We rent out robot cells for handling heavy castings, and our customers swap tools many times a shift. We need an automatic tool changer: one half stays on the robot's wrist, the other on each tool.

1. Carry 500 kg tools at up to 2 g, a static moment of 2,700 N m and a torque of 2,500 N m.
2. Fit ISO 9409-1-160-6-M10 on the wrist and on the tool.
3. Run on 4 to 7 bar, including release at 4 bar after locking at 7. Keep hold of the tool when air fails. Report locked and unlocked.
4. Pass at least eight air lines for 12 mm tube and 70 poles at 24 V, 1.5 A. Our leads end in M27 (19-pole), M12 (12-pole) and M8 (3-pole) connectors. Also pass 10 W and data without contact, an earth for a 16 mm² lug, and one coolant line with G3/8 ports that shuts itself on parting.
5. Couple when the robot arrives 2 mm to one side or stops 1.5 mm short. Any tool must fit any robot, one way round only, with one half 15 K warmer. The same pair must repeat within 0.03 mm either way.
6. No more than 90 mm between flange faces, 480 mm across without our plugs, and 20 kg for both halves. Outside a 240 mm circle, parts may reach 40 mm behind either flange.
7. Last a million changes in coolant mist and chips. Electrical connections must stay dry while coupled. Every service connection must survive a 250 N snag and be replaceable in the cell without taking either half off.
8. We expect to take 200 a year. This is a premium product: reliability comes before price.
9. The maker should have general machining, sheet-metal, moulding and assembly shops, with suppliers for castings, forgings, heat treatment, grinding, plating, electronics and standard parts.

The designer's answer:

## What the tool does to the joint

At 2 g the tool pulls with 500 × 19.6 = 9.8 kN. The moment tips it about the rim, and the torque tries to turn it. All this must also hold without air. At 4 bar the lock has to lift the tool's own 4.9 kN across the last gap.

## A wide rim and a short stack

Each half is a disc 248 mm across and 40 mm thick, so the flanges are 80 mm apart. The services sit round the rim. Stacking their 40 mm blocks behind the discs would double that height. The halves touch only outside a 216 mm circle, which gives the moment a wide base.

The bodies are 7075-T6 aluminium. One solid steel disc of this size weighs 15 kg. With half of each cut away, two would still take 15 of the 20 kg allowed. Steel is kept for the centring pins, their bushes and the lock: a 420 insert with a boss on the robot half, and a 420 locking ring in the tool half.

## Lifting half a tonne at 4 bar

A central cam on a piston pushes seven radial bolts under a 49° cone in the ring. At a friction of 0.1, each sliding face adds 5.7° to its slope. On the cam's 15° drawing ramp, an 80 mm piston lifts (2.0 + 0.55) / (tan 20.7° × tan 54.7°) = 4.8 kN, less than the tool weighs. A 100 mm piston gives 6.9 kN, or about 6.3 after friction in the bolts' bores. The 0.55 kN comes from six springs that push toward lock.

## One cam, three slopes

A 5.5° wedge holds well but moves the bolts slowly: closing 2 mm with it alone takes 18 mm of stroke. A 15° ramp alone would need about 1.5 kN of spring to hold 9.8 kN without air. So the cam has a 45° ramp to throw the bolts, 15° to draw the tool in, and 5.5° to wedge it, all in 14 mm. The ramps close 2.0 mm.

Clamping at 6 bar is (4.7 + 0.45) / (tan 11.2° × tan 54.7°) = 18 kN, about 17 after bore friction. At 4 bar it is about 12 kN. The piston stops 2.8 mm short of its end, leaving 0.3 mm of take-up for tolerances and wear.

If air fails and friction falls to 0.06, a 2 g pull pushes back on the cam with 9.8 × tan 45.6° × tan 2.07° = 0.36 kN. The springs give 0.45 kN. With the full moment as well, the bolts carry about 30 kN in all, and holding that on springs alone needs a friction of about 0.08. At 0.06 the bolts push back with 30 × tan 45.6° × tan 2.07° = 1.1 kN and could drop the tool. So a pilot-operated check valve in the lock port traps the locking air, which gives 3.1 kN at 4 bar. The springs need only (1,100 − 450) / 7,850 = 0.08 N/mm², or 0.8 bar, of it. A tee in the unlock hose, not in the parts list yet, feeds the valve's pilot port. A hand vent lets the air out for service, once the tool is set down. For release at 4 bar, the ring-shaped side of the piston gives 2.6 kN. After locking at 7 bar with friction at 0.2, wedge and springs resist with about 2.5 kN.

## Bolts instead of balls

The moment puts 2.7 × 10⁶ × 172 / 110,000 = 4.2 kN on the farthest bolt, taking the rim's flat as the hinge. A 12 mm ball would meet the cone at a point, at about 7,700 MPa, and dent even hardened steel. A 12 mm bolt with its tip ground to the ring's cone bears on some 16 mm², at about 400 MPa. The bolts are hardened 420 with hard chrome, so they don't run stainless on stainless. Grease with MoS2 serves cam, bolts and ring.

## Pins that let a warm tool in

Three pins carry the torque: 2,500 / (3 × 0.1083) = 7.7 kN each. Their 15° cones only lead in; a 2.5 mm straight land centres. A 15 K difference moves the seats 0.037 mm radially, which would jam closely fitted round pins. Each pin is therefore relieved 0.12 mm toward the axis and away from it, and bears only along the rim.

Play is 0.006 to 0.014 mm a side, so the tool can shift by at most about 0.019 mm either way. The pins are unevenly spaced: turned by a third, one misses its bush by 11 mm.

## Air, signals, earth and coolant

Ten air passages cross the face through rubber sleeves, each squeezed 0.9 mm. Nine have fittings for 12 mm tube. The inductive coupler covers the tenth port, which is plugged.

Connectors built into the bodies would make one snagged cable cost a whole half. Instead, eight modules a side slide into rim pockets on tenons, each held by two M3 screws from the mating face. A 250 N pull at the tip of the longest connector, 92 mm out, bends its module's tenon to about 72 MPa.

Five modules carry 81 poles: three with pins and sockets, two with spring contacts and pads. Pin and socket carriers float 0.2 mm to find each other. Contacts press into a small board, whose headers take short wire sets to the connector. Air, coolant and signal lines leave radially; the inductive coupler's plug points backward, and the earth cable goes on a stud behind its block.

The earth contacts meet 28.3 mm before the faces close, before the boss centres anything. Their cones catch 3 mm of offset, and the sleeve floats 2.75 mm. Coolant could run in between their two blocks, so a foam ring in the tool's block closes that seam round the sleeve. The coolant coupling is a bought flat-face pair that shuts on both sides. The inductive couplers work across a 1.2 mm gap.

## Making two hundred a year

Bodies, piston and cover are turned and milled from solid. Castings would need patterns and still want nearly every face machined. Insert, ring, cam, bolts, pins and bushes are cut soft, hardened and ground where they fit, so those faces need grinding access. Module blocks are milled from 6061-T6 and contact carriers from acetal. Port seals, 2,000 a year, justify a mould; gaskets are cut from sheet. The lock springs are shot-peened for long life. Connectors, contacts, couplers, fittings, check valve, sensor and O-rings are bought.

## Closing it up and getting back in

Bolts, return springs and set screws go into the boss first; then the insert is screwed into the body. Piston and cam enter from behind, followed by the lock springs and the rear cover, closed under a press. Pins, seals and fittings follow. The tool half takes its bushes, then the ring, screwed from behind.

Modules are built on the bench and fitted last. In the cell, two screws free a module and it slides outward. A contact cartridge comes out at the face once the lid is off and its screws and plugs are undone.

## Check against the brief

The tests called for below under air failure and dry connections hold up the changer's release, and so do the changes and calculations still asked for.

- **Payload, moment, torque:** to be tested with a proof load. Pull and moment together put about 6 kN on the farthest bolt, or some 570 MPa on its tip, against a yield of about 1,400 MPa. The pins' narrow crests and the boss's fatigue must still be worked out. At 6 bar the rim starts to unload at about 17 kN × 55 mm = 0.9 kN m, or 0.4 kN m with the 2 g pull. Beyond that the wedged bolts carry the moment and the joint is less stiff; how far the rim opens has to be calculated before release.
- **Flanges:** met on both sides: six M10 on 160 mm, a 100 mm pilot and a 10 mm pin.
- **4 to 7 bar, release, holding without air:** to be tested. By calculation the springs hold the 2 g pull down to a friction of 0.06, but with the full moment only down to about 0.08. At 0.06 the two push back with 1.1 kN, against 3.1 + 0.45 = 3.6 kN from springs and the air that the check valve traps at 4 bar. How long the valve holds, and that 4 bar opens it against 7, must be tested. Release has little margin at 0.2, only 0.1 kN before seal friction, so greasing matters; if the seals take more, the wedge must be steeper. Lifting at 4 bar must also squeeze the port seals, with 1.4 kN to spare; their force is still to be calculated.
- **Signals:** locked and unlocked are met by a sensor that reads magnets in the piston. It doesn't prove that a tool is present; a seat for a presence sensor is provided but empty.
- **Services:** met, except that the coolant coupling must take more offset (see Arrival), with nine air lines, 81 poles at 1.5 A, 12 W and IO-Link data without contact, an M8 earth stud and G3/8 coolant ports.
- **Arrival:** 1.5 mm short is met, as the ramps close 2.0 mm. The bodies also catch 2 mm sideways: the boss's end has 5.75 mm of room a side in its ring. The centring pins' 8.4 mm heads enter the bushes' 8.5 mm bores 5.4 mm before the faces close, which leaves the bodies about (8.5 − 8.4) / 2 = 0.05 mm of offset. Two mating modules can themselves lie 0.3 mm apart, so 0.35 mm may be left in all, or 0.40 mm with one half 15 K warmer. The coolant nipple reaches its socket at 5 mm, and its coupling takes 0.3 mm. That is too little: it needs a floating mount, or a coupling that takes over 0.4 mm. The signal pins reach their sockets at 4 mm, and the two carriers float 2 × 0.2 = 0.4 mm, which must grow to leave a margin. Both may still take some side load; that is to be tested.
- **Any pair, one way, 15 K:** met for pins and lock: 0.12 mm of relief covers 0.07 mm of heat and seat error, and 0.28 mm of take-up covers 0.19 mm of tolerances. The coolant coupling takes only 0.3 mm of offset, so it must change as above, and is then to be tested with a worst pair, one half warm.
- **Repeatability:** 0.019 mm either way calculated; to be tested.
- **Size:** met, at 80 mm between flanges, 430 mm across and 32 mm behind the flange, without mating plugs.
- **Mass:** estimated at 18 kg; to be weighed.
- **A million changes:** to be tested.
- **Dry connections:** to be tested. Signal and earth contacts have foam seals. The earth contact's ring is 2 mm thick and is squeezed by a third, into a recess and gap of 1.15 + 0.2 = 1.35 mm. The test must also show that no coolant gets in from behind the earth sleeve or the pin. All contacts are open to splash while the halves are apart.
- **Snag:** to be tested on complete modules, air fittings and the check valve, which stands 40 mm out; the tenon holds by calculation, at 72 MPa against a yield of about 275 MPa. The load on its two M3 screws isn't worked out yet, and must be.
- **Replacement in the cell:** met for modules, by two screws from the face. Not shown for air fittings: some 21 mm hexagons stand 25 mm apart, so they need proven spanner room or an inner hexagon.
- **Volume and price:** the processes suit 200 a year; not costed.

design.py (build123d, millimetres) builds the pieces and their assembly, and ends with product, the parts list, where each made piece names the folder of its shop programs. Its other words: bodies: what moves as one, the first standing still; joins: how the copies of a body hold; joints: a tree, each at 0 in the pose drawn; after: joints that move first; holds_by: the pair that keeps a setting, or hand, or load; flexible: thin and springy; stops: copies that meet at the end of a range; followers: pushed along until they touch; springs: their two ends; cables: drawn only; order: each copy with the way it comes from, and how far; show: about six seconds of the product at work; stands: false if it is held, hung or bolted down; mounted: what a wall, door or bench holds; comes_out: pulls right out; bends: pressed aside as the other moves; part_of: the larger machine; yearly: how many are made in a year; spec: the ratings, loads, sizes and flows of such a product; turn: leaves its place by turning; drives: what moves each axis; tools: tool points with their payload; tolerances: datums, sizes and fits that matter, by piece. Part 1 of 3:

FILE: design.py
"""Automatic robot tool changer, size 160: robot half, tool half and eight energy modules on each.

Each half is drawn about its own axis, with its mating face at z = 0 and its body below.
Modules are drawn from their seat on the rim: x outward, y along the rim.
"""
from collections import namedtuple
from math import cos, hypot, radians, sin, tan

from build123d import *


# ---- Threads: major diameter, pitch, tap drill
Thread = namedtuple("Thread", "d pitch core")
M3, M4, M5, M6 = Thread(3, 0.5, 2.5), Thread(4, 0.7, 3.3), Thread(5, 0.8, 4.2), Thread(6, 1, 5)
M8, M10 = Thread(8, 1.25, 6.8), Thread(10, 1.5, 8.5)
M8_FINE, M20_FINE, M24_FINE = Thread(8, 0.5, 7.5), Thread(20, 1.5, 18.5), Thread(24, 1.5, 22.5)
G1_8, G1_4, G3_8 = Thread(9.73, 0.907, 8.8), Thread(13.16, 1.337, 11.8), Thread(16.66, 1.337, 15.25)  # ISO 228 ports
CLEAR = {M3: 3.4, M4: 4.5, M5: 5.5, M6: 6.6, M8: 9, M10: 11}
DRILL_ANGLE = 118
EDGE = 0.3  # the break on the bodies', the insert's and the ring's open edges; the modules' pieces are tumbled

# ---- Both bodies
BODY_R, BODY_H, FLAT_Y = 124, 40, 120
LAND_R, RELIEF = 108, 0.3  # the halves bear on the rim outside LAND_R
RECESS_R, LEAD_IN, PILOT_PLAY = 92, 0.5, 0.03
FLANGE_R, FLANGE_PILOT_R = 80, 50  # ISO 9409-1-160-6-M10
FLANGE_ANGLES = range(0, 360, 60)
DOWEL_D, DOWEL_L, DOWEL_DEPTH, DOWEL_ANGLE = 10, 16, 8, 270  # ISO 9409-1 pin hole
DOWEL_TIGHT_D, DOWEL_DRILL, DOWEL_DRILLED = 9.98, 9.8, 8.6  # the robot half keeps its dowel
AIR_R, AIR_Z, AIR_SPOT_D = 110, -20, 15
AIR_ANGLES = (0, 54.5, 66, 114, 125.5, 180, 234.5, 246, 294, 305.5)
SPARE_AIR_ANGLE = 305.5  # the inductive coupler leaves no room for a fitting here
PORT_TAP, PORT_DEPTH, SPARE_PLUG_L = 11, 14, 10
PLUG_TAP, PLUG_L, PLUG_SEAT_D, PLUG_SEAT_H = 10.5, 8, 14, 0.7  # hoseless axial ports for a 12 x 1 O-ring
PIN_R, PIN_ANGLES = 108.3, (27.15, 152.85, 270)
TEACH_ANGLES, TEACH_TAP, TEACH_SPOT_D = (90, 207.15, 332.85), 8, 9  # threads for the teaching tips
SEAT_U, SEAT_ANGLES = 122, (16.3, 38, 142, 163.7, 196.3, 218, 322, 343.7)
TENON_W, TENON_H, TENON_L, TENON_R, TENON_Z = 21, 10, 10.5, 3, -20
SOCKET_W, SOCKET_H, SOCKET_DEPTH, SOCKET_R = 21.1, 10.2, 11, 2.7  # the tenon's pocket
MODULE_DROP = 0.1  # modules stay this far behind the mating face
SOCKET_ROOF = TENON_Z + TENON_H / 2 - MODULE_DROP
TENON_SCREWS = [(-6.5, y) for y in (-6.4, 6.4)]
TENON_BORE_D, TENON_BORE_DEPTH, TENON_HOLE = 6.5, 7.5, 3.2  # ISO 273 fine: a module stays within 0.1 of its seat

# ---- Robot body and cylinder
INSERT_BACK = -11.3
CYLINDER_R, CYLINDER_END = 50, -35
CYLINDER_LEAD, SEAL_LEAD_ANGLE = 2.7, 20  # the mouth is 1 wider than the piston's O-ring
COVER_R, COVER_T, SPIGOT_H, SPIGOT_PLAY = 71, 4.8, 5, 0.015
COVER_SCREW_R, COVER_SCREW_TAP, COVER_SINK_D = 64, 9.5, 11.6
FACE_GROOVE_R, FACE_GROOVE_W, FACE_GROOVE_H = 58, 2.8, 1.5  # for 114 x 2 O-rings
INSERT_SCREW_R, INSERT_SCREW_ANGLES, INSERT_SCREW_TAP = 67, range(15, 360, 30), 17  # thread depth
UNLOCK_ANGLE, LOCK_ANGLE, LOCK_PORT_Z = 257.5, 282.5, -27
LOCK_PORT_TAP, LOCK_PORT_DEPTH = 8, 10
GALLERY_D, GALLERY_START_R = 4.5, 114.5  # from each lock port, between two screws, to its feed hole
FEED_X, FEED_Y, FEED_D = 3.5, -53.6, 3
AIR_ROOM_R, FRONT_AIR_H, REAR_AIR_H = 55.5, 1.3, 0.8  # recesses in insert and cover lead the air over the bore's edges
PORT_SEAL_D, PORT_SEAL_BORE, PORT_SEAL_GRIP, PORT_SEAT_DEPTH, PORT_SEAL_H = 13, 8.8, 0.4, 5.3, 6.5
PORT_FOOT_D, PORT_FOOT_H = 14.4, 1.5  # the undercut that keeps a seal from blowing out
PIN_SEAT_DEPTH, PIN_SCREW_Z, PIN_SCREW_BORE = 10, -26, 11
PIN_SCREW_X = -2  # the screw stands off the pin's axis and clocks it; the pin is pressed in over a stud in its place
PIN_SCREW_R = PIN_R + PIN_SCREW_X
SENSOR_Z, SENSOR_D, SENSOR_TIP_U, SENSOR_HEAD_D, SENSOR_HEAD_L = -27, 8, 53, 12, 10
SENSOR_L = 30
SENSOR_SCREW_U, SENSOR_SCREW_BORE, SENSOR_SCREW_SINK, SENSOR_SCREW_L = 116.5, 4.2, 12, 8
NOTCH_U, NOTCH_L, NOTCH_W, NOTCH_DEPTH, NOTCH_R = 103.5, 24, 14, 6, 2.2  # seat of the optional presence sensor, open to the rim
NOTCH_SCREW_U, NOTCH_TAP = 118.5, 5

# ---- Insert with boss
BOSS_H, BOSS_FACE_R, BOSS_R, BOSS_LEAD_Z, BOSS_EDGE = 28, 45.5, 49, 21, 1.5
BOSS_ROOT_R, BOSS_ROOT_Z, BOSS_WAIST_Z, BOSS_FILLET = 51.1, 8.5, 15, 5
STEP_R = 67  # the insert is relieved once more outside this circle, the ring inside it
MOUNT_BORE_D, MOUNT_BORE_DEPTH, MOUNT_SINK_D, FLOOR_FILLET = 20, 4.5, 13, 1
NEST_INNER_R, NEST_OUTER_R, NEST_Z = 24.5, 47.8, -3  # room for the piston's crown
SINK_D = 20.6  # for DIN 7991 M10
CAM_BORE_R, CAM_MOUTH_R, CAM_MOUTH_H = 21, 19, 3.5  # bore behind the mouth
BOLT_COUNT, BOLT_Z, BOLT_D, BOLT_PLAY, BOLT_TIP_R = 7, 16.5, 12, 0.06, 53.7  # the bolt's hard chrome takes 0.02 of this play
BOLT_MOUTH_D = 13
BOLT_SINK_D = BOLT_MOUTH_D + 2 * (BOSS_ROOT_R - BOSS_R)  # the same countersink, measured at the boss's root
BOLT_ANGLES = [270 + 360 / BOLT_COUNT * k for k in range(BOLT_COUNT)]
KEEPER_R, KEEPER_L, KEEPER_SINK = 32.5, 10, 0.1

# ---- Cam, bolts and piston, in the locked position
# The cam throws the bolts at 45 degrees, draws the tool in at DRAW_ANGLE across a gap of 2 (6.3 kN at 4 bar, 9 kN at 6),
# and wedges it at LOCK_TAPER (17 kN at 6 bar), which holds without air. Locked at 7 bar, it lets go at 4 up to a friction of 0.2.
# Cam, bolts, their bores and the ring's cone run in NLGI 2 lithium grease with MoS2 (friction 0.1); the bolts' slots store it.
# The wedge takes up 0.28 either way between bolts and ring; the tolerances of any two halves add up to 0.19.
STROKE, RESERVE = 14, 2.8  # with a tool on, the piston stops RESERVE short of its end
DRAW_STROKE, LOCK_STROKE = 5.4, 6.2
DRAW_ANGLE, LOCK_TAPER, GRIP_ANGLE = 15, 5.5, 49  # the grip is the flank of an 82 degree cutter
DRAW_SLOPE, LOCK_SLOPE, GRIP_SLOPE = (tan(radians(a)) for a in (DRAW_ANGLE, LOCK_TAPER, GRIP_ANGLE))
BOLT_THROW = STROKE - DRAW_STROKE - LOCK_STROKE + DRAW_STROKE * DRAW_SLOPE + LOCK_STROKE * LOCK_SLOPE
CAM_NOSE_R, CAM_KNEE_R, CAM_DRAW_L, CAM_PLAY = 16, 20.4, 3.2, 0.03  # ramps
CAM_GROOVE_Z, CAM_GROOVE_W, CAM_GROOVE_R = 5.5, 3.3, 19  # for a 38 x 2.5 O-ring
CAM_PILOT_R, CAM_PILOT_L, CAM_TAP, CAM_TIP_TAP = 8, 4, 22, 7
BOLT_KNEE_Z, BOLT_CHAMFER = 14.2, 0.6  # heel
KNEE_BLEND, HEEL_EASE = 5, 0.5  # both knees are rounded; the hollow heel's radius is this much over the cam's
CAM_KNEE_Z, BOLT_KNEE_R = BOLT_KNEE_Z + LOCK_STROKE, CAM_KNEE_R + LOCK_STROKE * LOCK_SLOPE
Spring = namedtuple("Spring", "outer wire coils free fitted")
BOLT_SPRING = Spring(4, 0.4, 9, 13, 6)
# Until the cam is in, a bolt can be pushed in by BOLT_FITTING; its keeper then passes behind the free spring.
BOLT_FITTING = BOLT_SPRING.free - BOLT_SPRING.fitted + 0.4
SLOT_FROM, SLOT_TO, SLOT_W, SLOT_DEPTH, SLOT_FLOOR_R = 23, 42, 4.2, 5.2, 0.5
BOLT_SPRING_Z = BOLT_Z + BOLT_D / 2 - SLOT_DEPTH + BOLT_SPRING.outer / 2
PISTON_R, PISTON_FACE, PISTON_LAND_H, PISTON_BACK_LAND_R = 49.8, -11, 0.5, 21
CROWN_PLAY = 0.5  # round the crown, which holds the springs' front ends
COVER_FLOOR = CYLINDER_END - REAR_AIR_H
PISTON_BACK = COVER_FLOOR + STROKE
SEAL_GROOVE_Z, SEAL_GROOVE_W, SEAL_GROOVE_R = -16.4, 4, 47.5  # for a 95 x 3 O-ring
BAND_GROOVE_Z, BAND_GROOVE_W, BAND_GROOVE_R, BAND_T = -20.2, 2.7, 48.45, 1.5
HUB_SEAL_R, HUB_SEAL_H = 10.7, 1.5  # for a 16 x 2 O-ring
# Springs and magnets repeat with the cover's screws, so that cover and piston fit in any of six positions.
SPRING_R, SPRING_ANGLES = 36, FLANGE_ANGLES
SPRING_POCKET_D, SPRING_FRONT_Z, SPRING_BACK_Z = 19.6, -5, -42
# Each gives 75 N on a tool (470 MPa) and 128 N unlocked (800 MPa), where it is 3 short of solid.
# They hold the tool without air, so they are shot-peened: a safety of 1.3 for millions of strokes.
LOCK_SPRING_WIRE = "EN 10270-1 DH, 1980 MPa"
LOCK_SPRING = Spring(19, 2, 7, 50, SPRING_FRONT_Z - SPRING_BACK_Z)
MAGNET_R, MAGNET_D, MAGNET_H, MAGNET_ANGLES = 44, 6, 3, range(30, 360, 60)

# ---- Pins and bushes
# The cones only lead in. A short cylindrical land centres the tool and carries its torque, so no seat's depth matters.
# The pins are relieved toward the axis and away from it, like diamond pins, by two arcs of their own radius. Each bears only
# along the rim, so the three can fit closely, whatever the seats' positions and with one half 20 K warmer than the other.
PIN_D, PIN_H, PIN_TAPER, PIN_NECK_Z, PIN_HEAD_D, PIN_HEAD_Z, PIN_TAP = 17, 25, 15, 20.5, 8.4, 21.5, 11
PIN_LAND, BUSH_LAND, SEAT_CHAMFER = 2.5, 3.1, 0.8
PIN_SLOPE, PIN_PLAY = tan(radians(PIN_TAPER)), 0.015  # pressing the bush in closes its land by 0.01 a side
PIN_RELIEF, PIN_RUN_OUT, PIN_PRESS = 0.12, 0.8, 0.03
BUSH_D, BUSH_DEPTH, BUSH_PRESS, BUSH_BORE, BUSH_DRAIN = 19, 26, 0.05, 8.5, 9

# ---- Tool body and locking ring
RING_BACK, RING_BORE_R, RING_MOUTH, RING_UNDERCUT_R, RING_EDGE = -24, 51.25, 6, 55, 1.5
GRIP_Z = -10  # where the throat ends and the cone begins
BOSS_ROOM_R, BOSS_ROOM_Z = 56, -29
LOBE_W, LOBE_ROOT, LOBE_CORNER, LOBE_DEPTH, LOBE_FLOOR_R = 45, 67.5, 10.5, 18, 1
RING_SCREW_R, RING_SCREW_ANGLES = 72, [a + 30 + side * 11 for a in FLANGE_ANGLES for side in (-1, 1)]
RING_SCREW_BORE, RING_SCREW_Z, RING_SCREW_TAP = 14.5, -31, 15
HANGER_HOLES, HANGER_TAP = [(-13, -11), (13, -11), (-10, -29), (10, -29)], 15

# ---- Modules
MODULE_W, MODULE_H, MODULE_L = 45, 40, 52
HOUSING_L, HOUSING_H, GASKET_GAP, GASKET_T, GASKET_INSET = 44, 33.5, 0.5, 0.6, 0.2
LID_X, LID_Z, LID_CORNER = HOUSING_L + GASKET_GAP, -HOUSING_H - GASKET_GAP, 6
LID_SCREW_Y, LID_NOTCH_W, LID_NOTCH_H = 19.5, 6.5, 3
END_SCREWS = [(y, z) for z in (-5.5, -23.5) for y in (-LID_SCREW_Y, LID_SCREW_Y)]
BACK_SCREWS = [(x, y) for x in (11, 33) for y in (-LID_SCREW_Y, LID_SCREW_Y)]
END_TAP, BACK_TAP = 6, 7.5
FIELD_X = 22.5
# Two mating modules lie within 0.3 of each other. Pin and socket carriers each float by CARRIER_PLAY on their shoulder screws.
CARRIER, CARRIER_PLAY, CARRIER_BACK = (28, 33, 8), 0.2, -8  # length, width, corner radius
RIM, RIM_PLAY = (33, 38, 10.5), 0.3
WELL, WELL_DEPTH, SOCKET_WELL_DEPTH = (23, 28, 5.5), 1.5, 0.3
SOCKET_FACE, PIN_FACE = -1.3, 1.2
FACE_SEAL_T, FACE_SEAL_ROOM = 2, 1.35  # closed-cell foam, squeezed by a third when the halves are coupled
PAD_RIM_DEPTH = FACE_SEAL_ROOM - 2 * MODULE_DROP
SIGNAL_RIM_DEPTH = PAD_RIM_DEPTH + PIN_FACE
WEB_BACK, WEB_WINDOW = -11, (18.4, 33, 3.7)  # passes the board with its headers
CAVITY = (30.6, 33, 4.2)
END_WINDOW, END_WINDOW_Z = (26, 23, 4.2), -18.5
SIDE_SCREW_Z, SIDE_SCREW_L = -5, 6
CONTACT_PITCH, CONTACT_D, CONTACT_COLLAR_D, CONTACT_TAIL_D, CONTACT_END = 5, 2.5, 3.2, 1.01, -13.6
TAIL_EYE = (1.8, 0.4)  # IEC 60352-5: a tail is 1.2 across its eye, which springs in to the board's hole; drawn as it sits
CONTACTS = [((i - 1.5) * CONTACT_PITCH, (2 - row) * CONTACT_PITCH) for row in range(4) for i in range(4)]
CONTACTS += [(i * CONTACT_PITCH, -2 * CONTACT_PITCH) for i in (-1, 0, 1)]
# The web is relieved round the outer contacts of either half, so that a floating carrier keeps its live collars off the housing.
WEB_RELIEF_D, WEB_RELIEFS = 4.6, [(side * 1.5 * CONTACT_PITCH, row * CONTACT_PITCH) for side in (-1, 1) for row in range(-2, 3)]
FUNNEL_D, SIGNAL_PIN_D, SIGNAL_PIN_TIP, PAD_D, PAD_H, PROBE_TRAVEL = 3.4, 1.5, 8, 3.2, 0.8, 1.5
PROBE_SPARE, FLUID_SPARE = 0.75, 0.8  # travel that is left when the halves are coupled
WIDE_PROBES, WIDE_PROBE_D = (11, 12), 3  # poles of the 12-pole module whose probes have broad heads
BOARD, BOARD_T, TAIL_HOLE = (17.8, 32.4, 3.5), 1.6, 1
CARRIER_SCREWS, CARRIER_PILOT, CARRIER_PILOT_DEPTH = [(11.6, 2.5), (-11.6, -2.5)], 1.7, 5.5
SHOULDER_D, SHOULDER_L, CARRIER_SCREW_L = 2.8, 3.1, 5
SHOULDER_HOLE = SHOULDER_D + 2 * CARRIER_PLAY
HEADER, HEADER_Y = (12, 5, 8.5), 13.7
CONNECTOR_Z, CONNECTOR_FLANGE, CONNECTOR_FLANGE_T, CONNECTOR_HOLE, CONNECTOR_PITCH = -18, 31, 2.5, 21, 25
CONNECTOR_TAP = 4.2  # blind, so that nothing leaks along the screws
CONNECTOR_SCREWS = [(y * CONNECTOR_PITCH / 2, z * CONNECTOR_PITCH / 2) for y in (-1, 1) for z in (-1, 1)]
M8_SOCKETS = [(y * 9, z * 8.5) for y in (-1, 1) for z in (-1, 1)]
EARTH_X, EARTH_BORE, EARTH_DEPTH, EARTH_STUD_END = 26.5, 17.5, 22, -55
EARTH_SLEEVE_D, EARTH_SLEEVE_H, EARTH_PIN_D, EARTH_PIN_H, EARTH_FOOT_H = 17, 19, 9.5, 9.5, 2.5
EARTH_SOCKET_D, EARTH_SOCKET_END, EARTH_THREAD_Z = 9.7, -11, -36  # depths
EARTH_SEAL_ROOM_D, EARTH_SEAL = 29, (28.4, 20.4)  # a foam ring round the sleeve, as thick and as deep in its block as a pad's face seal
# Pin and sleeve meet before the halves are centred. Their cones catch 3 of offset, and the sleeve floats 2.75 each way:
# its neck has that room in the block, its flange slides on a washer, and a foam ring brings it back to the middle.
EARTH_MOUTH, EARTH_NOSE, EARTH_LEAD_SLOPE = 1.7, 1.2, tan(radians(30))
EARTH_NECK_D, EARTH_NECK_Z, EARTH_HUB_D, EARTH_SLEEVE_END = 12, 0.5, 15, -61
EARTH_FLANGE_D, EARTH_FLANGE_H, EARTH_FLANGE_PLAY, FLANGE_ROOM_D, FLANGE_ROOM_Z = 31, 8, 0.4, 37.2, -24
CUSHION_D, CUSHION_H, CUSHION_GRIP, CUSHION_SEAT_Z = 28, 8, 0.2, -17
THRUST_WASHER, CIRCLIP_GROOVE_D, CIRCLIP_GROOVE_W, CIRCLIP_T = (37, 21, 3), 39, 1.6, 1.5  # ISO 7089 M20 and DIN 472 37
EARTH_FLANGE_Z = FLANGE_ROOM_Z - EARTH_FLANGE_PLAY - EARTH_FLANGE_H
CIRCLIP_Z = EARTH_FLANGE_Z - THRUST_WASHER[2]
M8_NUT_H, M8_WASHER_T, M8_RELIEF_D, M8_RELIEF_W = 6.8, 1.6, 6.2, 2.5  # the relief lets a nut run up to the sleeve's hub
LOUVRE_D, LOUVRE_Z, LOUVRE_W, LOUVRE_GRIP = 10.7, 3, 10, 0.3
FLUID_L, FLUID_X, FLUID_FLANGE_D, FLUID_FLANGE_H, FLUID_TAP = 63, 27.5, 29, 4, 20
FLUID_ROOM_DEPTH, FLUID_PORT_TAP, FLUID_WAY_D, SOCKET_PORT_Z, NIPPLE_PORT_Z = 30, 12, 9, -28, -23
FLUID_SEAL_W, FLUID_SEAL_H = 2, 1.15  # groove under the flange for a 24 x 1.5 O-ring
FLUID_TRAVEL, NIPPLE_D, VALVE_D, FLUID_OFFSET = 5, 17, 9, 0.3  # the coupling seals on its face, and takes this offset
CUBE, CUBE_OFFSET, PLATE_T, CUBE_FOOT_H, CUBE_PLUG_H = 50, -5.5, 10.5, 11.5, 10
CUBE_DROP = 0.5  # the couplers work across an air gap, and never touch
CUBE_SCREW_ZS, CUBE_SCREW_BORE, CUBE_SCREW_SINK = (-8, -32), 10, 5.5

TOOL_FACE = CUBE + CUBE_FOOT_H + CUBE_PLUG_H + CUBE_DROP + MODULE_DROP
OPENING, APPROACH = 120, 60
PIVOT = Vector(0, 124, TOOL_FACE + 80)


# ================================================================ Sketches and holes

def polar(r, angle):
    return r * cos(radians(angle)), r * sin(radians(angle))


def circle_of(r, angles, z=0):
    return [(*polar(r, a), z) for a in angles]


def outline(points, plane=Plane.XZ):
    """A closed sketch through points; a third number rounds that corner."""
    with BuildSketch() as sketch:
        Polygon(*[p[:2] for p in points], align=None)
        for x, y, radius in (p for p in points if len(p) == 3):
            fillet(sketch.vertices().sort_by_distance((x, y, 0))[0], radius)
    return plane.location * sketch.sketch


def rounded(size, plane, inset=0):
    """A rectangle (length, width, corner radius), drawn in by inset all round."""
    with BuildSketch(plane) as sketch:
        RectangleRounded(size[0] - 2 * inset, size[1] - 2 * inset, size[2] - inset)
    return sketch.sketch


def hexagon(across_flats, z):
    with BuildSketch(Plane.XY.offset(z)) as sketch:
        RegularPolygon(across_flats / 2, 6, major_radius=False)
    return sketch.sketch


def turned(points):
    with BuildPart() as part:
        revolve(outline(points), Axis.Z)
    return part.part


def point_of(d):
    return d / 2 / tan(radians(DRILL_ANGLE / 2))


def bore(*steps, point=False):
    """The room of a hole along -z, by steps of (diameter, depth)."""
    points, top = [(0, 0)], 0
    for d, depth in steps:
        points += [(d / 2, -top), (d / 2, -depth)]
        top = depth
    with BuildPart() as room:
        revolve(outline([*points, (0, -top - point * point_of(d))]), Axis.Z)
    return room.part


def mouth(d):
    """The room that breaks the edge of a hole."""
    return turned([(0, 0), (d / 2 + EDGE, 0), (d / 2, -EDGE), (0, -EDGE)])


def drilled_for(thread, depth):
    """How deep the tap drill goes for a blind thread."""
    return round(depth + max(1.5, 1.6 * thread.pitch), 1)


def tapped(thread, depth, drilled=None):
    return bore((thread.d, depth), (thread.core, drilled or drilled_for(thread, depth)), point=True)


def sunk(head, d, depth):
    """A 90 degree countersink over a through hole."""
    with BuildPart() as room:
        revolve(outline([(0, 1), (head / 2, 1), (head / 2, 0), (d / 2, (d - head) / 2), (d / 2, -depth), (0, -depth)]), Axis.Z)
    return room.part


def drill(room, *places):
    with Locations(*places):
        add(room, mode=Mode.SUBTRACT)


def from_behind(points):
    return [Pos(*p) * Rot(180, 0, 0) for p in points]


def on_rim(angle, u, z, y=0):
    """A frame on the rim whose z points outward and whose y is the half's axis."""
    return Rot(0, 0, angle) * Plane((u, y, z), (0, 1, 0), (1, 0, 0)).location


def on_end(x, y, z):
    return on_rim(0, x, z, y)


def on_seat(angle):
    return Rot(0, 0, angle) * Pos(SEAT_U, 0, -MODULE_DROP)


def field(z):
    return Plane((FIELD_X, 0, z))


CENTRED_UP, CENTRED_DOWN = (Align.CENTER, Align.CENTER, Align.MIN), (Align.CENTER, Align.CENTER, Align.MAX)


# ================================================================ Bodies

BODY_OUTSIDE = [(LAND_R - RELIEF, -RELIEF), (LAND_R, 0), (BODY_R, 0), (BODY_R, -BODY_H)]
ROBOT_FRONT = [(RECESS_R + LEAD_IN, -RELIEF), (RECESS_R, -RELIEF - LEAD_IN), (RECESS_R, INSERT_BACK),
               (CYLINDER_R + LEAD_IN, INSERT_BACK), (CYLINDER_R, INSERT_BACK - LEAD_IN)]
ROBOT_REAR = [(COVER_R + LEAD_IN, -BODY_H), (COVER_R, LEAD_IN - BODY_H), (COVER_R, CYLINDER_END),
              (CYLINDER_R + CYLINDER_LEAD * tan(radians(SEAL_LEAD_ANGLE)), CYLINDER_END), (CYLINDER_R, CYLINDER_END + CYLINDER_LEAD)]
TOOL_FRONT = [(RECESS_R + 1, -RELIEF), (RECESS_R, -RELIEF - 1), (RECESS_R, RING_BACK), (BOSS_ROOM_R + EDGE, RING_BACK), (BOSS_ROOM_R, RING_BACK - EDGE),
              (BOSS_ROOM_R, BOSS_ROOM_Z), (FLANGE_PILOT_R + LEAD_IN, BOSS_ROOM_Z), (FLANGE_PILOT_R, BOSS_ROOM_Z - LEAD_IN)]
TOOL_REAR = [(FLANGE_PILOT_R + LEAD_IN, -BODY_H), (FLANGE_PILOT_R, LEAD_IN - BODY_H)]
SEAT_SCREWS = [tuple((on_seat(a) * Pos(*p)).position)[:2] for a in SEAT_ANGLES for p in TENON_SCREWS]


def gallery(angle):
    """Where a lock port's gallery starts, and the feed hole that it ends under."""
    start = Vector(*polar(GALLERY_START_R, angle), LOCK_PORT_Z)
    return start, Vector(FEED_X if start.X > 0 else -FEED_X, FEED_Y, LOCK_PORT_Z)


def body_blank(front, rear, flange_hole, dowel_d):
    """What both bodies share: flats, module pockets, air passages and the flange pattern."""
    with BuildPart() as body:
        revolve(outline(BODY_OUTSIDE + rear + front[::-1]), Axis.Z)
        with Locations(on_rim(90, FLAT_Y, -BODY_H / 2), *[on_rim(a, SEAT_U, -BODY_H / 2) for a in SEAT_ANGLES]):
            Box(2 * MODULE_W, 2 * BODY_H, 10, align=CENTRED_UP, mode=Mode.SUBTRACT)
        levels = body.faces().filter_by(Plane.XY).sort_by(Axis.Z)
        chamfer(levels[0].outer_wire().edges() + levels[-1].outer_wire().edges(), EDGE)
        for a in SEAT_ANGLES:
            seat = Plane(on_rim(a, SEAT_U, SOCKET_ROOF - SOCKET_H / 2))
            extrude(rounded((SOCKET_W, SOCKET_H, SOCKET_R), seat), -SOCKET_DEPTH, mode=Mode.SUBTRACT)
        drill(bore((TENON_BORE_D, TENON_BORE_DEPTH), (TENON_HOLE, -TENON_Z)), *SEAT_SCREWS)
        drill(bore((AIR_SPOT_D, RELIEF), (G1_8.core, BODY_H)), *circle_of(AIR_R, AIR_ANGLES))
        drill(bore((PLUG_SEAT_D, PLUG_SEAT_H), (G1_8.d, PLUG_TAP)), *from_behind(circle_of(AIR_R, AIR_ANGLES, -BODY_H)))
        drill(tapped(G1_4, PORT_TAP, PORT_DEPTH), *[on_rim(a, BODY_R, AIR_Z) for a in AIR_ANGLES])
        drill(bore((TEACH_SPOT_D, RELIEF)), *circle_of(PIN_R, TEACH_ANGLES))
        drill(tapped(M5, TEACH_TAP), *circle_of(PIN_R, TEACH_ANGLES))
        drill(bore((flange_hole, BODY_H)), *circle_of(FLANGE_R, FLANGE_ANGLES))
        drill(bore((dowel_d, DOWEL_DEPTH), (DOWEL_DRILL, DOWEL_DRILLED)), *from_behind(circle_of(FLANGE_R, [DOWEL_ANGLE], -BODY_H)))
        drill(mouth(TENON_BORE_D), *SEAT_SCREWS)
        drill(mouth(AIR_SPOT_D), *circle_of(AIR_R, AIR_ANGLES))
        drill(mouth(TEACH_SPOT_D), *circle_of(PIN_R, TEACH_ANGLES))
        drill(mouth(M5.d), *circle_of(PIN_R, TEACH_ANGLES, -RELIEF))
        drill(mouth(PLUG_SEAT_D), *from_behind(circle_of(AIR_R, AIR_ANGLES, -BODY_H)))
        drill(mouth(G1_8.d), *from_behind(circle_of(AIR_R, AIR_ANGLES, PLUG_SEAT_H - BODY_H)))
        drill(mouth(flange_hole), *from_behind(circle_of(FLANGE_R, FLANGE_ANGLES, -BODY_H)))
        drill(mouth(dowel_d), *from_behind(circle_of(FLANGE_R, [DOWEL_ANGLE], -BODY_H)))
    return body.part


def make_robot_body():
    with BuildPart() as body:
        add(body_blank(ROBOT_FRONT, ROBOT_REAR, CLEAR[M10], DOWEL_TIGHT_D))
        drill(bore((PORT_SEAL_D, PORT_SEAT_DEPTH - PORT_FOOT_H), (PORT_FOOT_D, PORT_SEAT_DEPTH)), *circle_of(AIR_R, AIR_ANGLES))
        drill(sunk(PIN_D + 2 * SEAT_CHAMFER, PIN_D, PIN_SEAT_DEPTH), *circle_of(PIN_R, PIN_ANGLES))
        drill(bore((CLEAR[M6], BODY_H)), *circle_of(PIN_SCREW_R, PIN_ANGLES))
        drill(bore((PIN_SCREW_BORE, BODY_H + PIN_SCREW_Z)), *from_behind(circle_of(PIN_SCREW_R, PIN_ANGLES, -BODY_H)))
        drill(tapped(M10, INSERT_SCREW_TAP), *circle_of(INSERT_SCREW_R, INSERT_SCREW_ANGLES, INSERT_BACK))
        drill(tapped(M5, COVER_SCREW_TAP), *from_behind(circle_of(COVER_SCREW_R, FLANGE_ANGLES, CYLINDER_END)))
        # Each end of the cylinder has a seal groove, and a feed hole that a gallery joins to its port.
        for angle, z, inward in ((UNLOCK_ANGLE, INSERT_BACK, -1), (LOCK_ANGLE, CYLINDER_END, 1)):
            start, end = gallery(angle)
            with BuildSketch(Plane.XY.offset(z)):
                Circle(FACE_GROOVE_R + FACE_GROOVE_W / 2)
                Circle(FACE_GROOVE_R - FACE_GROOVE_W / 2, mode=Mode.SUBTRACT)
            extrude(amount=inward * FACE_GROOVE_H, mode=Mode.SUBTRACT)
            drill(bore((FEED_D, abs(z - LOCK_PORT_Z)), point=True), Plane((end.X, end.Y, z), z_dir=(0, 0, -inward)).location)
            drill(tapped(G1_8, LOCK_PORT_TAP, LOCK_PORT_DEPTH), on_rim(angle, BODY_R, LOCK_PORT_Z))
            drill(bore((GALLERY_D, (end - start).length), point=True), Plane(start, z_dir=start - end).location)
        # The piston sensor goes in from the flat, and a set screw holds it from the face.
        drill(bore((SENSOR_HEAD_D + 0.2, SENSOR_HEAD_L), (SENSOR_D + 0.2, FLAT_Y - SENSOR_TIP_U + 0.5)), on_rim(90, FLAT_Y, SENSOR_Z))
        drill(bore((SENSOR_SCREW_BORE, SENSOR_SCREW_SINK), (M4.d, -SENSOR_Z)), (0, SENSOR_SCREW_U))
        notch = Rot(0, 0, LOCK_ANGLE)
        size, middle = (NOTCH_L, NOTCH_W, NOTCH_R), Plane(notch * Pos(NOTCH_U + NOTCH_L / 2, 0))
        extrude(rounded(size, middle), -NOTCH_DEPTH, mode=Mode.SUBTRACT)
        extrude(rounded(size, middle.offset(-LEAD_IN)), 1, taper=-45, mode=Mode.SUBTRACT)
        drill(tapped(M3, NOTCH_TAP), notch * Pos(NOTCH_SCREW_U, 0, -NOTCH_DEPTH))
        drill(mouth(PORT_SEAL_D), *circle_of(AIR_R, AIR_ANGLES, -RELIEF))
        drill(mouth(PIN_SCREW_BORE), *from_behind(circle_of(PIN_SCREW_R, PIN_ANGLES, -BODY_H)))
        drill(mouth(SENSOR_HEAD_D + 0.2), on_rim(90, FLAT_Y, SENSOR_Z))
        drill(mouth(SENSOR_SCREW_BORE), (0, SENSOR_SCREW_U))
    return body.part


def make_tool_body():
    with BuildPart() as body:
        add(body_blank(TOOL_FRONT, TOOL_REAR, M10.d, DOWEL_D))  # tapped like the robot's own ISO 9409-1 flange
        drill(sunk(BUSH_D + 2 * SEAT_CHAMFER, BUSH_D, BUSH_DEPTH), *circle_of(PIN_R, PIN_ANGLES))
        drill(bore((BUSH_DRAIN, BODY_H)), *circle_of(PIN_R, PIN_ANGLES))
        drill(bore((RING_SCREW_BORE, BODY_H + RING_SCREW_Z), (CLEAR[M8], BODY_H + RING_BACK)),
              *from_behind(circle_of(RING_SCREW_R, RING_SCREW_ANGLES, -BODY_H)))
        drill(tapped(M10, HANGER_TAP), *[on_rim(90, FLAT_Y, z, y) for y, z in HANGER_HOLES])
        drill(mouth(G1_8.core), *circle_of(AIR_R, AIR_ANGLES, -RELIEF))
        drill(mouth(BUSH_DRAIN), *from_behind(circle_of(PIN_R, PIN_ANGLES, -BODY_H)))
        drill(mouth(RING_SCREW_BORE), *from_behind(circle_of(RING_SCREW_R, RING_SCREW_ANGLES, -BODY_H)))
        drill(mouth(M10.d), *[on_rim(90, FLAT_Y, z, y) for y, z in HANGER_HOLES])
    return body.part


# ================================================================ The lock

PILOT_R = RECESS_R - PILOT_PLAY
INSERT_BOSS = [(BOSS_FACE_R, BOSS_H, BOSS_EDGE), (BOSS_R, BOSS_LEAD_Z), (BOSS_R, BOSS_WAIST_Z), (BOSS_ROOT_R, BOSS_ROOT_Z),
               (BOSS_ROOT_R, -RELIEF, BOSS_FILLET), (STEP_R - RELIEF, -RELIEF), (STEP_R, -2 * RELIEF), (PILOT_R - LEAD_IN, -2 * RELIEF), (PILOT_R, -2 * RELIEF - LEAD_IN)]
INSERT_REAR = [(PILOT_R, INSERT_BACK + 1), (PILOT_R - 1, INSERT_BACK)]
INSERT_BORE = [(CAM_BORE_R + 0.7, INSERT_BACK), (CAM_BORE_R, INSERT_BACK + 2), (CAM_BORE_R, BOSS_H - CAM_MOUTH_H, 0.5),
               (CAM_MOUTH_R, BOSS_H - CAM_MOUTH_H), (CAM_MOUTH_R, BOSS_H)]
INSERT_NEST = [(AIR_ROOM_R, INSERT_BACK), (AIR_ROOM_R, INSERT_BACK + FRONT_AIR_H, FLOOR_FILLET), (NEST_OUTER_R, INSERT_BACK + FRONT_AIR_H),
               (NEST_OUTER_R, NEST_Z, FLOOR_FILLET), (NEST_INNER_R, NEST_Z, FLOOR_FILLET), (NEST_INNER_R, INSERT_BACK)]


def make_insert():
    counterbore = turned([(0, 0), (MOUNT_BORE_D / 2, 0), (MOUNT_BORE_D / 2, -MOUNT_BORE_DEPTH, FLOOR_FILLET), (0, -MOUNT_BORE_DEPTH)])
    with BuildPart() as insert:
        revolve(outline(INSERT_BOSS + INSERT_REAR + INSERT_NEST + INSERT_BORE), Axis.Z)
        drill(sunk(SINK_D, CLEAR[M10], -INSERT_BACK), *circle_of(INSERT_SCREW_R, INSERT_SCREW_ANGLES, -RELIEF))
        drill(counterbore, *circle_of(FLANGE_R, FLANGE_ANGLES))
        drill(sunk(MOUNT_SINK_D, CLEAR[M10], -INSERT_BACK), *circle_of(FLANGE_R, FLANGE_ANGLES, -MOUNT_BORE_DEPTH))
        drill(sunk(BOLT_SINK_D, BOLT_D, BOSS_ROOT_R - CAM_NOSE_R), *[on_rim(a, BOSS_ROOT_R, BOLT_Z) for a in BOLT_ANGLES])
        drill(bore((M4.d, BOSS_H - BOLT_Z)), *circle_of(KEEPER_R, BOLT_ANGLES, BOSS_H))
        drill(mouth(2 * CAM_MOUTH_R), (0, 0, BOSS_H))
        drill(mouth(M4.d), *circle_of(KEEPER_R, BOLT_ANGLES, BOSS_H))
        drill(mouth(MOUNT_BORE_D), *circle_of(FLANGE_R, FLANGE_ANGLES, -2 * RELIEF))
    return insert.part


CAM_R = CAM_BORE_R - CAM_PLAY
CAM_SHOULDER_R, CAM_SHOULDER_Z = CAM_KNEE_R - CAM_DRAW_L * DRAW_SLOPE, CAM_KNEE_Z + CAM_DRAW_L
CAM_NOSE_Z = CAM_SHOULDER_Z + CAM_SHOULDER_R - CAM_NOSE_R
CAM_FLANK = [(CAM_NOSE_R - LEAD_IN, BOSS_H), (CAM_NOSE_R, BOSS_H - LEAD_IN), (CAM_NOSE_R, CAM_NOSE_Z), (CAM_SHOULDER_R, CAM_SHOULDER_Z),
             (CAM_KNEE_R, CAM_KNEE_Z, KNEE_BLEND), (CAM_R, CAM_KNEE_Z - (CAM_R - CAM_KNEE_R) / LOCK_SLOPE)]
CAM_PILOT = [(CAM_R, INSERT_BACK + LEAD_IN), (CAM_R - LEAD_IN, INSERT_BACK), (CAM_PILOT_R - 0.02, INSERT_BACK), (CAM_PILOT_R - 0.02, INSERT_BACK - CAM_PILOT_L + LEAD_IN),
             (CAM_PILOT_R - 0.02 - LEAD_IN, INSERT_BACK - CAM_PILOT_L)]


def groove(outside, root, z, width):
    return [(outside, z + width), (root, z + width), (root, z), (outside, z)]


def make_cam():
    with BuildPart() as cam:
        revolve(outline([(0, BOSS_H), *CAM_FLANK, *groove(CAM_R, CAM_GROOVE_R, CAM_GROOVE_Z, CAM_GROOVE_W),
                         *CAM_PILOT, (0, INSERT_BACK - CAM_PILOT_L)]), Axis.Z)
        drill(tapped(M6, CAM_TIP_TAP), (0, 0, BOSS_H))
        drill(tapped(M10, CAM_TAP), *from_behind([(0, 0, INSERT_BACK - CAM_PILOT_L)]))
    return cam.part


RING_GRIP = [(RING_BORE_R, GRIP_Z), (RING_UNDERCUT_R, GRIP_Z - (RING_UNDERCUT_R - RING_BORE_R) * GRIP_SLOPE)]

# The bolt lies along x, at its distance from the changer's axis; its slot faces +z. Its heel has a hollow cone for each of the cam's slopes.
BOLT_R, BOLT_KNEE, HEEL_END = (BOLT_D - BOLT_PLAY) / 2, BOLT_KNEE_Z - BOLT_Z, BOLT_D / 2 + 1
HEEL_X, HEEL_Z = BOLT_KNEE_R + (DRAW_STROKE - CAM_DRAW_L) * DRAW_SLOPE, BOLT_KNEE - DRAW_STROKE + CAM_DRAW_L
BOLT_HEEL = [(BOLT_KNEE_R - (HEEL_END - BOLT_KNEE) * LOCK_SLOPE, HEEL_END), (BOLT_KNEE_R, BOLT_KNEE, KNEE_BLEND), (HEEL_X, HEEL_Z), (HEEL_X + HEEL_Z + HEEL_END, -HEEL_END)]
HEEL_HOLLOW = [(x + HEEL_EASE, *rest) for x, *rest in BOLT_HEEL]
# Its tip has the ring's own cone, and lies fully on it when the piston is RESERVE short of its end.
BOLT_GRIP, GRIP_AXIS_X = [(r, -z - BOLT_Z) for r, z in RING_GRIP], RESERVE * LOCK_SLOPE


def make_bolt():
    with BuildPart(mode=Mode.PRIVATE) as slot:
        with BuildSketch(Plane(((SLOT_FROM + SLOT_TO) / 2, 0, BOLT_D / 2))):
            SlotOverall(SLOT_TO - SLOT_FROM, SLOT_W)
        extrude(amount=-SLOT_DEPTH)
        fillet(slot.faces().sort_by(Axis.Z)[0].edges(), SLOT_FLOOR_R)
    with BuildPart() as bolt:
        revolve(outline([(CAM_NOSE_R, 0), (CAM_NOSE_R, BOLT_R), (BOLT_TIP_R - BOLT_CHAMFER, BOLT_R),
                         (BOLT_TIP_R, BOLT_R - BOLT_CHAMFER), (BOLT_TIP_R, 0)]), Axis.X)
        drill(turned([*HEEL_HOLLOW, (0, -HEEL_END), (0, HEEL_END)]), Pos(-HEEL_EASE, 0) * Rot(0, 0, 180))
        drill(turned([*BOLT_GRIP, (RING_UNDERCUT_R, BOLT_GRIP[0][1])]), Pos(GRIP_AXIS_X, 0) * Rot(0, 0, 180))
        add(slot.part, mode=Mode.SUBTRACT)
    return bolt.part


PISTON_REAR = PISTON_BACK + PISTON_LAND_H
CROWN_INNER_R, CROWN_OUTER_R, CROWN_Z = NEST_INNER_R + CROWN_PLAY, NEST_OUTER_R - CROWN_PLAY, NEST_Z - CROWN_PLAY
PISTON_FRONT = [(CROWN_OUTER_R - LEAD_IN, CROWN_Z), (CROWN_OUTER_R, CROWN_Z - LEAD_IN), (CROWN_OUTER_R, PISTON_FACE),
                (PISTON_R - LEAD_IN, PISTON_FACE), (PISTON_R, PISTON_FACE - LEAD_IN)]
PISTON_BEHIND = [(PISTON_BACK_LAND_R, PISTON_BACK), (PISTON_BACK_LAND_R, PISTON_REAR), (PISTON_R, PISTON_REAR)]
PISTON_HUB = [(CROWN_INNER_R + LEAD_IN, CROWN_Z), (CROWN_INNER_R, CROWN_Z - LEAD_IN), (CROWN_INNER_R, INSERT_BACK),
              (HUB_SEAL_R, INSERT_BACK), (HUB_SEAL_R, INSERT_BACK - HUB_SEAL_H), (CAM_PILOT_R, INSERT_BACK - HUB_SEAL_H),
              (CAM_PILOT_R, INSERT_BACK - CAM_PILOT_L - 0.5), (CLEAR[M10] / 2, INSERT_BACK - CAM_PILOT_L - 0.5)]


def make_piston():
    with BuildPart() as piston:
        revolve(outline([*PISTON_FRONT, *groove(PISTON_R, SEAL_GROOVE_R, SEAL_GROOVE_Z, SEAL_GROOVE_W),
                         *groove(PISTON_R, BAND_GROOVE_R, BAND_GROOVE_Z, BAND_GROOVE_W), *PISTON_BEHIND[::-1],
                         (CLEAR[M10] / 2, PISTON_BACK), *PISTON_HUB[::-1]]), Axis.Z)
        drill(sunk(SINK_D, CLEAR[M10], 6), *from_behind([(0, 0, PISTON_BACK)]))
        drill(bore((SPRING_POCKET_D, SPRING_FRONT_Z - PISTON_BACK)), *from_behind(circle_of(SPRING_R, SPRING_ANGLES, PISTON_BACK)))
        drill(bore((MAGNET_D + 0.1, MAGNET_H)), *from_behind(circle_of(MAGNET_R, MAGNET_ANGLES, PISTON_REAR)))
    return piston.part


# Once anodised, the cover's spigot is the 100 h7 pilot of ISO 9409-1-160.
COVER_BACK, SPIGOT_END, SPIGOT_R = CYLINDER_END - COVER_T, -BODY_H - SPIGOT_H, FLANGE_PILOT_R - SPIGOT_PLAY
COVER_PROFILE = [(SPIGOT_R - 1, SPIGOT_END), (SPIGOT_R, SPIGOT_END + 1), (SPIGOT_R, COVER_BACK),
                 (COVER_R - PILOT_PLAY, COVER_BACK), (COVER_R - PILOT_PLAY, CYLINDER_END - 1), (COVER_R - PILOT_PLAY - 1, CYLINDER_END)]


def make_rear_cover():
    with BuildPart() as cover:
        revolve(outline([(0, SPIGOT_END), *COVER_PROFILE, (AIR_ROOM_R, CYLINDER_END), (AIR_ROOM_R, COVER_FLOOR), (0, COVER_FLOOR)]), Axis.Z)
        drill(bore((SPRING_POCKET_D, CYLINDER_END - SPRING_BACK_Z)), *circle_of(SPRING_R, SPRING_ANGLES, CYLINDER_END))
        drill(sunk(COVER_SINK_D, CLEAR[M5], COVER_T), *from_behind(circle_of(COVER_SCREW_R, FLANGE_ANGLES, COVER_BACK)))
    return cover.part


def make_spring(spring):
    with BuildPart() as coil:
        Cylinder(spring.outer / 2, spring.fitted, align=CENTRED_UP)
        Hole(spring.outer / 2 - spring.wire)
    return coil.part


def make_lock_spring():
    return make_spring(LOCK_SPRING)


def make_bolt_spring():
    return make_spring(BOLT_SPRING)


RING_FACE = [(PILOT_R, -RELIEF - RING_EDGE), (PILOT_R - RING_EDGE, -RELIEF), (STEP_R, -RELIEF), (STEP_R - RELIEF, -2 * RELIEF), (RING_BORE_R, -2 * RELIEF, RING_MOUTH)]
RING_REAR = [(PILOT_R - 1, RING_BACK), (PILOT_R, RING_BACK + 1)]


def lobe_flank(x):
    """Half the width of the pocket between two lobes, whose flanks are parallel."""
    return (x * sin(radians(30)) - LOBE_W / 2) / cos(radians(30))


LOBE_POCKET = [(100, lobe_flank(100)), (LOBE_ROOT, lobe_flank(LOBE_ROOT), LOBE_CORNER),
               (LOBE_ROOT, -lobe_flank(LOBE_ROOT), LOBE_CORNER), (100, -lobe_flank(100))]


def make_locking_ring():
    with BuildPart(mode=Mode.PRIVATE) as pocket:
        extrude(outline(LOBE_POCKET, Plane.XY), LOBE_DEPTH, dir=(0, 0, -1))
        fillet(pocket.faces().sort_by(Axis.Z)[0].edges(), LOBE_FLOOR_R)
        extrude(outline(LOBE_POCKET, Plane.XY.offset(-RELIEF - RING_EDGE)), 2, dir=(0, 0, 1), taper=-45)
    with BuildPart() as ring:
        revolve(outline([*RING_FACE, *RING_GRIP, (RING_UNDERCUT_R, RING_BACK), *RING_REAR]), Axis.Z)
        drill(pocket.part, *[Rot(0, 0, a) for a in FLANGE_ANGLES])
        drill(bore((CLEAR[M10], -RING_BACK)), *circle_of(FLANGE_R, FLANGE_ANGLES))  # room for the tips of the tool's screws
        drill(tapped(M8, RING_SCREW_TAP), *from_behind(circle_of(RING_SCREW_R, RING_SCREW_ANGLES, RING_BACK)))
        drill(mouth(2 * RING_UNDERCUT_R), *from_behind([(0, 0, RING_BACK)]))
        drill(mouth(CLEAR[M10]), *circle_of(FLANGE_R, FLANGE_ANGLES, -LOBE_DEPTH))
    return ring.part


PIN_LAND_R, PIN_SHANK_R = PIN_D / 2, (PIN_D + PIN_PRESS) / 2

PIN_PROFILE = [(PIN_HEAD_D / 2 - 0.6, PIN_H), (PIN_HEAD_D / 2, PIN_H - 0.6), (PIN_HEAD_D / 2, PIN_HEAD_Z + 0.5),
               (PIN_LAND_R - (PIN_NECK_Z - PIN_LAND) * PIN_SLOPE, PIN_NECK_Z), (PIN_LAND_R, PIN_LAND), (PIN_LAND_R, 0), (PIN_LAND_R + PIN_RUN_OUT * PIN_SLOPE, -PIN_RUN_OUT)]
PIN_SHANK = [(PIN_SHANK_R, SEAT_CHAMFER - PIN_SEAT_DEPTH), (PIN_SHANK_R - EDGE, -PIN_SEAT_DEPTH)]


def make_centring_pin():
    """Its x points away from the changer's axis."""
    flank = turned([*PIN_PROFILE, (PIN_D, -PIN_RUN_OUT), (PIN_D, PIN_H)])
    with BuildPart() as pin:
        revolve(outline([(0, PIN_H), (PIN_SHANK_R, PIN_H), *PIN_SHANK, (0, -PIN_SEAT_DEPTH)]), Axis.Z)
        drill(flank, (PIN_RELIEF, 0), (-PIN_RELIEF, 0))
        drill(tapped(M6, PIN_TAP), *from_behind([(PIN_SCREW_X, 0, -PIN_SEAT_DEPTH)]))
    return pin.part


BUSH_R, BUSH_MOUTH_R = (BUSH_D + BUSH_PRESS) / 2, PIN_LAND_R + PIN_PLAY
BUSH_CONE = [(BUSH_MOUTH_R, -RELIEF), (BUSH_MOUTH_R, -BUSH_LAND), (BUSH_BORE / 2, (BUSH_BORE / 2 - BUSH_MOUTH_R) / PIN_SLOPE - BUSH_LAND)]
BUSH_OUTSIDE = [(BUSH_R, -RELIEF), (BUSH_R, 1.2 - BUSH_DEPTH), (BUSH_R - LEAD_IN, -BUSH_DEPTH)]


def make_pin_bush():
    with BuildPart() as bush:
        revolve(outline([*BUSH_OUTSIDE, (BUSH_BORE / 2, -BUSH_DEPTH), *BUSH_CONE[::-1]]), Axis.Z)
    return bush.part


def make_port_seal():
    outer, inner = PORT_SEAL_D / 2 + PORT_SEAL_GRIP, PORT_SEAL_BORE / 2
    with BuildPart() as seal:
        revolve(outline([(inner, 0), (PORT_FOOT_D / 2, 0), (PORT_FOOT_D / 2, PORT_FOOT_H), (outer, PORT_FOOT_H),
                         (outer, PORT_SEAL_H - 2.5), (outer - 0.9, PORT_SEAL_H, 0.5), (inner, PORT_SEAL_H, 0.5)]), Axis.Z)
    return seal.part


# ================================================================ Modules

def block(length, height=MODULE_H, width=MODULE_W, offset=0):
    """A module's block with the tenon that two screws draw up in its pocket."""
    with BuildPart() as part:
        with Locations((length / 2, offset, 0)):
            Box(length, width, height, align=CENTRED_DOWN)
        extrude(rounded((TENON_W, TENON_H, TENON_R), Plane(on_end(0, 0, TENON_Z))), -TENON_L)
        chamfer(part.faces().sort_by(Axis.X)[0].edges(), LEAD_IN)
        drill(bore((M3.d, height)), *TENON_SCREWS)
    return part.part


def side_screw(side):
    return Plane((FIELD_X, side * MODULE_W / 2, SIDE_SCREW_Z), z_dir=(0, side, 0)).location


def contact_housing(rim_depth, side_screws):
    with BuildPart() as housing:
        add(block(HOUSING_L, HOUSING_H))
        if rim_depth:
            extrude(rounded(RIM, field(0)), -rim_depth, mode=Mode.SUBTRACT)
        extrude(rounded(CARRIER, field(0)), CARRIER_BACK, mode=Mode.SUBTRACT)
        extrude(rounded(WEB_WINDOW, field(0)), WEB_BACK, mode=Mode.SUBTRACT)
        drill(bore((WEB_RELIEF_D, -WEB_BACK)), *[(FIELD_X + x, y) for x, y in WEB_RELIEFS])
        extrude(rounded(CAVITY, field(WEB_BACK)), -HOUSING_H, mode=Mode.SUBTRACT)
        extrude(rounded(END_WINDOW, Plane(on_end(FIELD_X + CAVITY[0] / 2 - 0.3, 0, END_WINDOW_Z))), HOUSING_L, mode=Mode.SUBTRACT)
        drill(bore((SHOULDER_HOLE, -WEB_BACK)), *[(FIELD_X + x, y) for x, y in CARRIER_SCREWS])
        drill(tapped(M3, END_TAP), *[on_end(HOUSING_L, y, z) for y, z in END_SCREWS])
        drill(tapped(M3, BACK_TAP), *from_behind([(x, y, -HOUSING_H) for x, y in BACK_SCREWS]))
        if side_screws:
            drill(bore((M4.d, SIDE_SCREW_L + 1)), side_screw(1), side_screw(-1))
    return housing.part


def make_signal_housing():
    return contact_housing(SIGNAL_RIM_DEPTH, False)


def make_probe_housing():
    return contact_housing(0, True)


def make_pad_housing():
    return contact_housing(PAD_RIM_DEPTH, True)


LID_SECTION = [(0, LID_Z), (LID_X, LID_Z), (LID_X, 0), (MODULE_L, 0), (MODULE_L, LID_CORNER - MODULE_H),
               (MODULE_L - LID_CORNER, -MODULE_H), (0, -MODULE_H)]


def on_connector(y=0, z=0, out=0):
    return on_end(MODULE_L + out, y, CONNECTOR_Z + z)


def lid(opening, places):
    """The L-shaped lid that shuts a housing's back and end; its screws sit in open notches."""
    with BuildPart() as part:
        extrude(outline(LID_SECTION), MODULE_W / 2, both=True)
        notches = [(on_end(MODULE_L, y, z), (y / LID_SCREW_Y, 0)) for y, z in END_SCREWS]
        notches += [(Pos(x, y, -MODULE_H) * Rot(180, 0, 0), (0, -y / LID_SCREW_Y)) for x, y in BACK_SCREWS]
        for place, outward in notches:
            with BuildSketch(Plane(place)):
                SlotCenterPoint(Vector(outward) * LID_NOTCH_W, (0, 0), LID_NOTCH_W)
            extrude(amount=-LID_NOTCH_H, mode=Mode.SUBTRACT)
            drill(bore((CLEAR[M3], MODULE_L - LID_X)), place)
        drill(bore((opening, MODULE_L - LID_X)), *[on_connector(*p) for p in places])
    return part.part


def make_m27_lid():
    with BuildPart() as part:
        add(lid(CONNECTOR_HOLE, [(0, 0)]))
        drill(tapped(M3, CONNECTOR_TAP), *[on_connector(*p) for p in CONNECTOR_SCREWS])
    return part.part


def make_m12_lid():
    return lid(M20_FINE.d, [(0, 0)])


def make_m8_lid():
    return lid(M8_FINE.d, M8_SOCKETS)


# Flat gaskets: outline, window and screw holes, about the middle of the face that they lie on.
Gasket = namedtuple("Gasket", "size window window_at holes")
BACK_GASKET = Gasket((HOUSING_L - 2 * GASKET_INSET, MODULE_W - 2 * GASKET_INSET, 1), CAVITY, (FIELD_X - HOUSING_L / 2, 0),
                     [(x - HOUSING_L / 2, y) for x, y in BACK_SCREWS])
END_GASKET = Gasket((MODULE_W - 2 * GASKET_INSET, HOUSING_H - 2 * GASKET_INSET, 1), END_WINDOW, (0, END_WINDOW_Z + HOUSING_H / 2),
                    [(y, z + HOUSING_H / 2) for y, z in END_SCREWS])
FACE_SEAL = Gasket(tuple(s - k * RIM_PLAY / 2 for s, k in zip(RIM, (2, 2, 1))), CARRIER, (0, 0), [])
GASKET_HOLE = 3.2


def gasket(shape, thickness):
    with BuildPart() as sheet:
        extrude(rounded(shape.size, Plane.XY), thickness)
        extrude(rounded(shape.window, Plane((*shape.window_at, 0))), thickness, mode=Mode.SUBTRACT)
        for hole in shape.holes:
            with Locations(hole):
                Hole(GASKET_HOLE / 2)
    return sheet.part


def make_back_gasket():
    return gasket(BACK_GASKET, GASKET_T)


def make_end_gasket():
    return gasket(END_GASKET, GASKET_T)


def make_face_seal():
    return gasket(FACE_SEAL, FACE_SEAL_T)


CARRIER_FACE = {"socket": SOCKET_FACE, "pin": PIN_FACE, "well": 0}
CARRIER_WELL = {"socket": SOCKET_WELL_DEPTH, "pin": 0, "well": WELL_DEPTH}


def dimples(kind, poles):
    """Sockets lie under funnels; a pin carrier's unused places are only dimpled."""
    return {"socket": CONTACTS, "pin": CONTACTS[poles:], "well": []}[kind]


def carrier(kind, poles):
    """The insulator that holds a module's contacts."""
    face, well = CARRIER_FACE[kind], CARRIER_WELL[kind]
    with BuildPart() as part:
        extrude(rounded(CARRIER, Plane.XY.offset(CARRIER_BACK), CARRIER_PLAY), face - CARRIER_BACK)
        if kind == "pin":
            extrude(rounded(RIM, Plane.XY.offset(face), RIM_PLAY), FACE_SEAL_ROOM - face - SIGNAL_RIM_DEPTH)
        chamfer(part.faces().sort_by(Axis.Z)[0].edges(), 0.4)
        if well:
            extrude(rounded(WELL, Plane.XY.offset(face)), -well, mode=Mode.SUBTRACT)
        drill(bore((CONTACT_D, face - CARRIER_BACK)), *[(x, y, face) for x, y in CONTACTS[:poles]])
        if dimples(kind, poles):
            with Locations(*[(x, y, face - well) for x, y in dimples(kind, poles)]):
                Cone(0, FUNNEL_D / 2, FUNNEL_D / 2, align=CENTRED_DOWN, mode=Mode.SUBTRACT)
        drill(bore((CARRIER_PILOT, CARRIER_PILOT_DEPTH), point=True), *from_behind([(x, y, CARRIER_BACK) for x, y in CARRIER_SCREWS]))
    return part.part
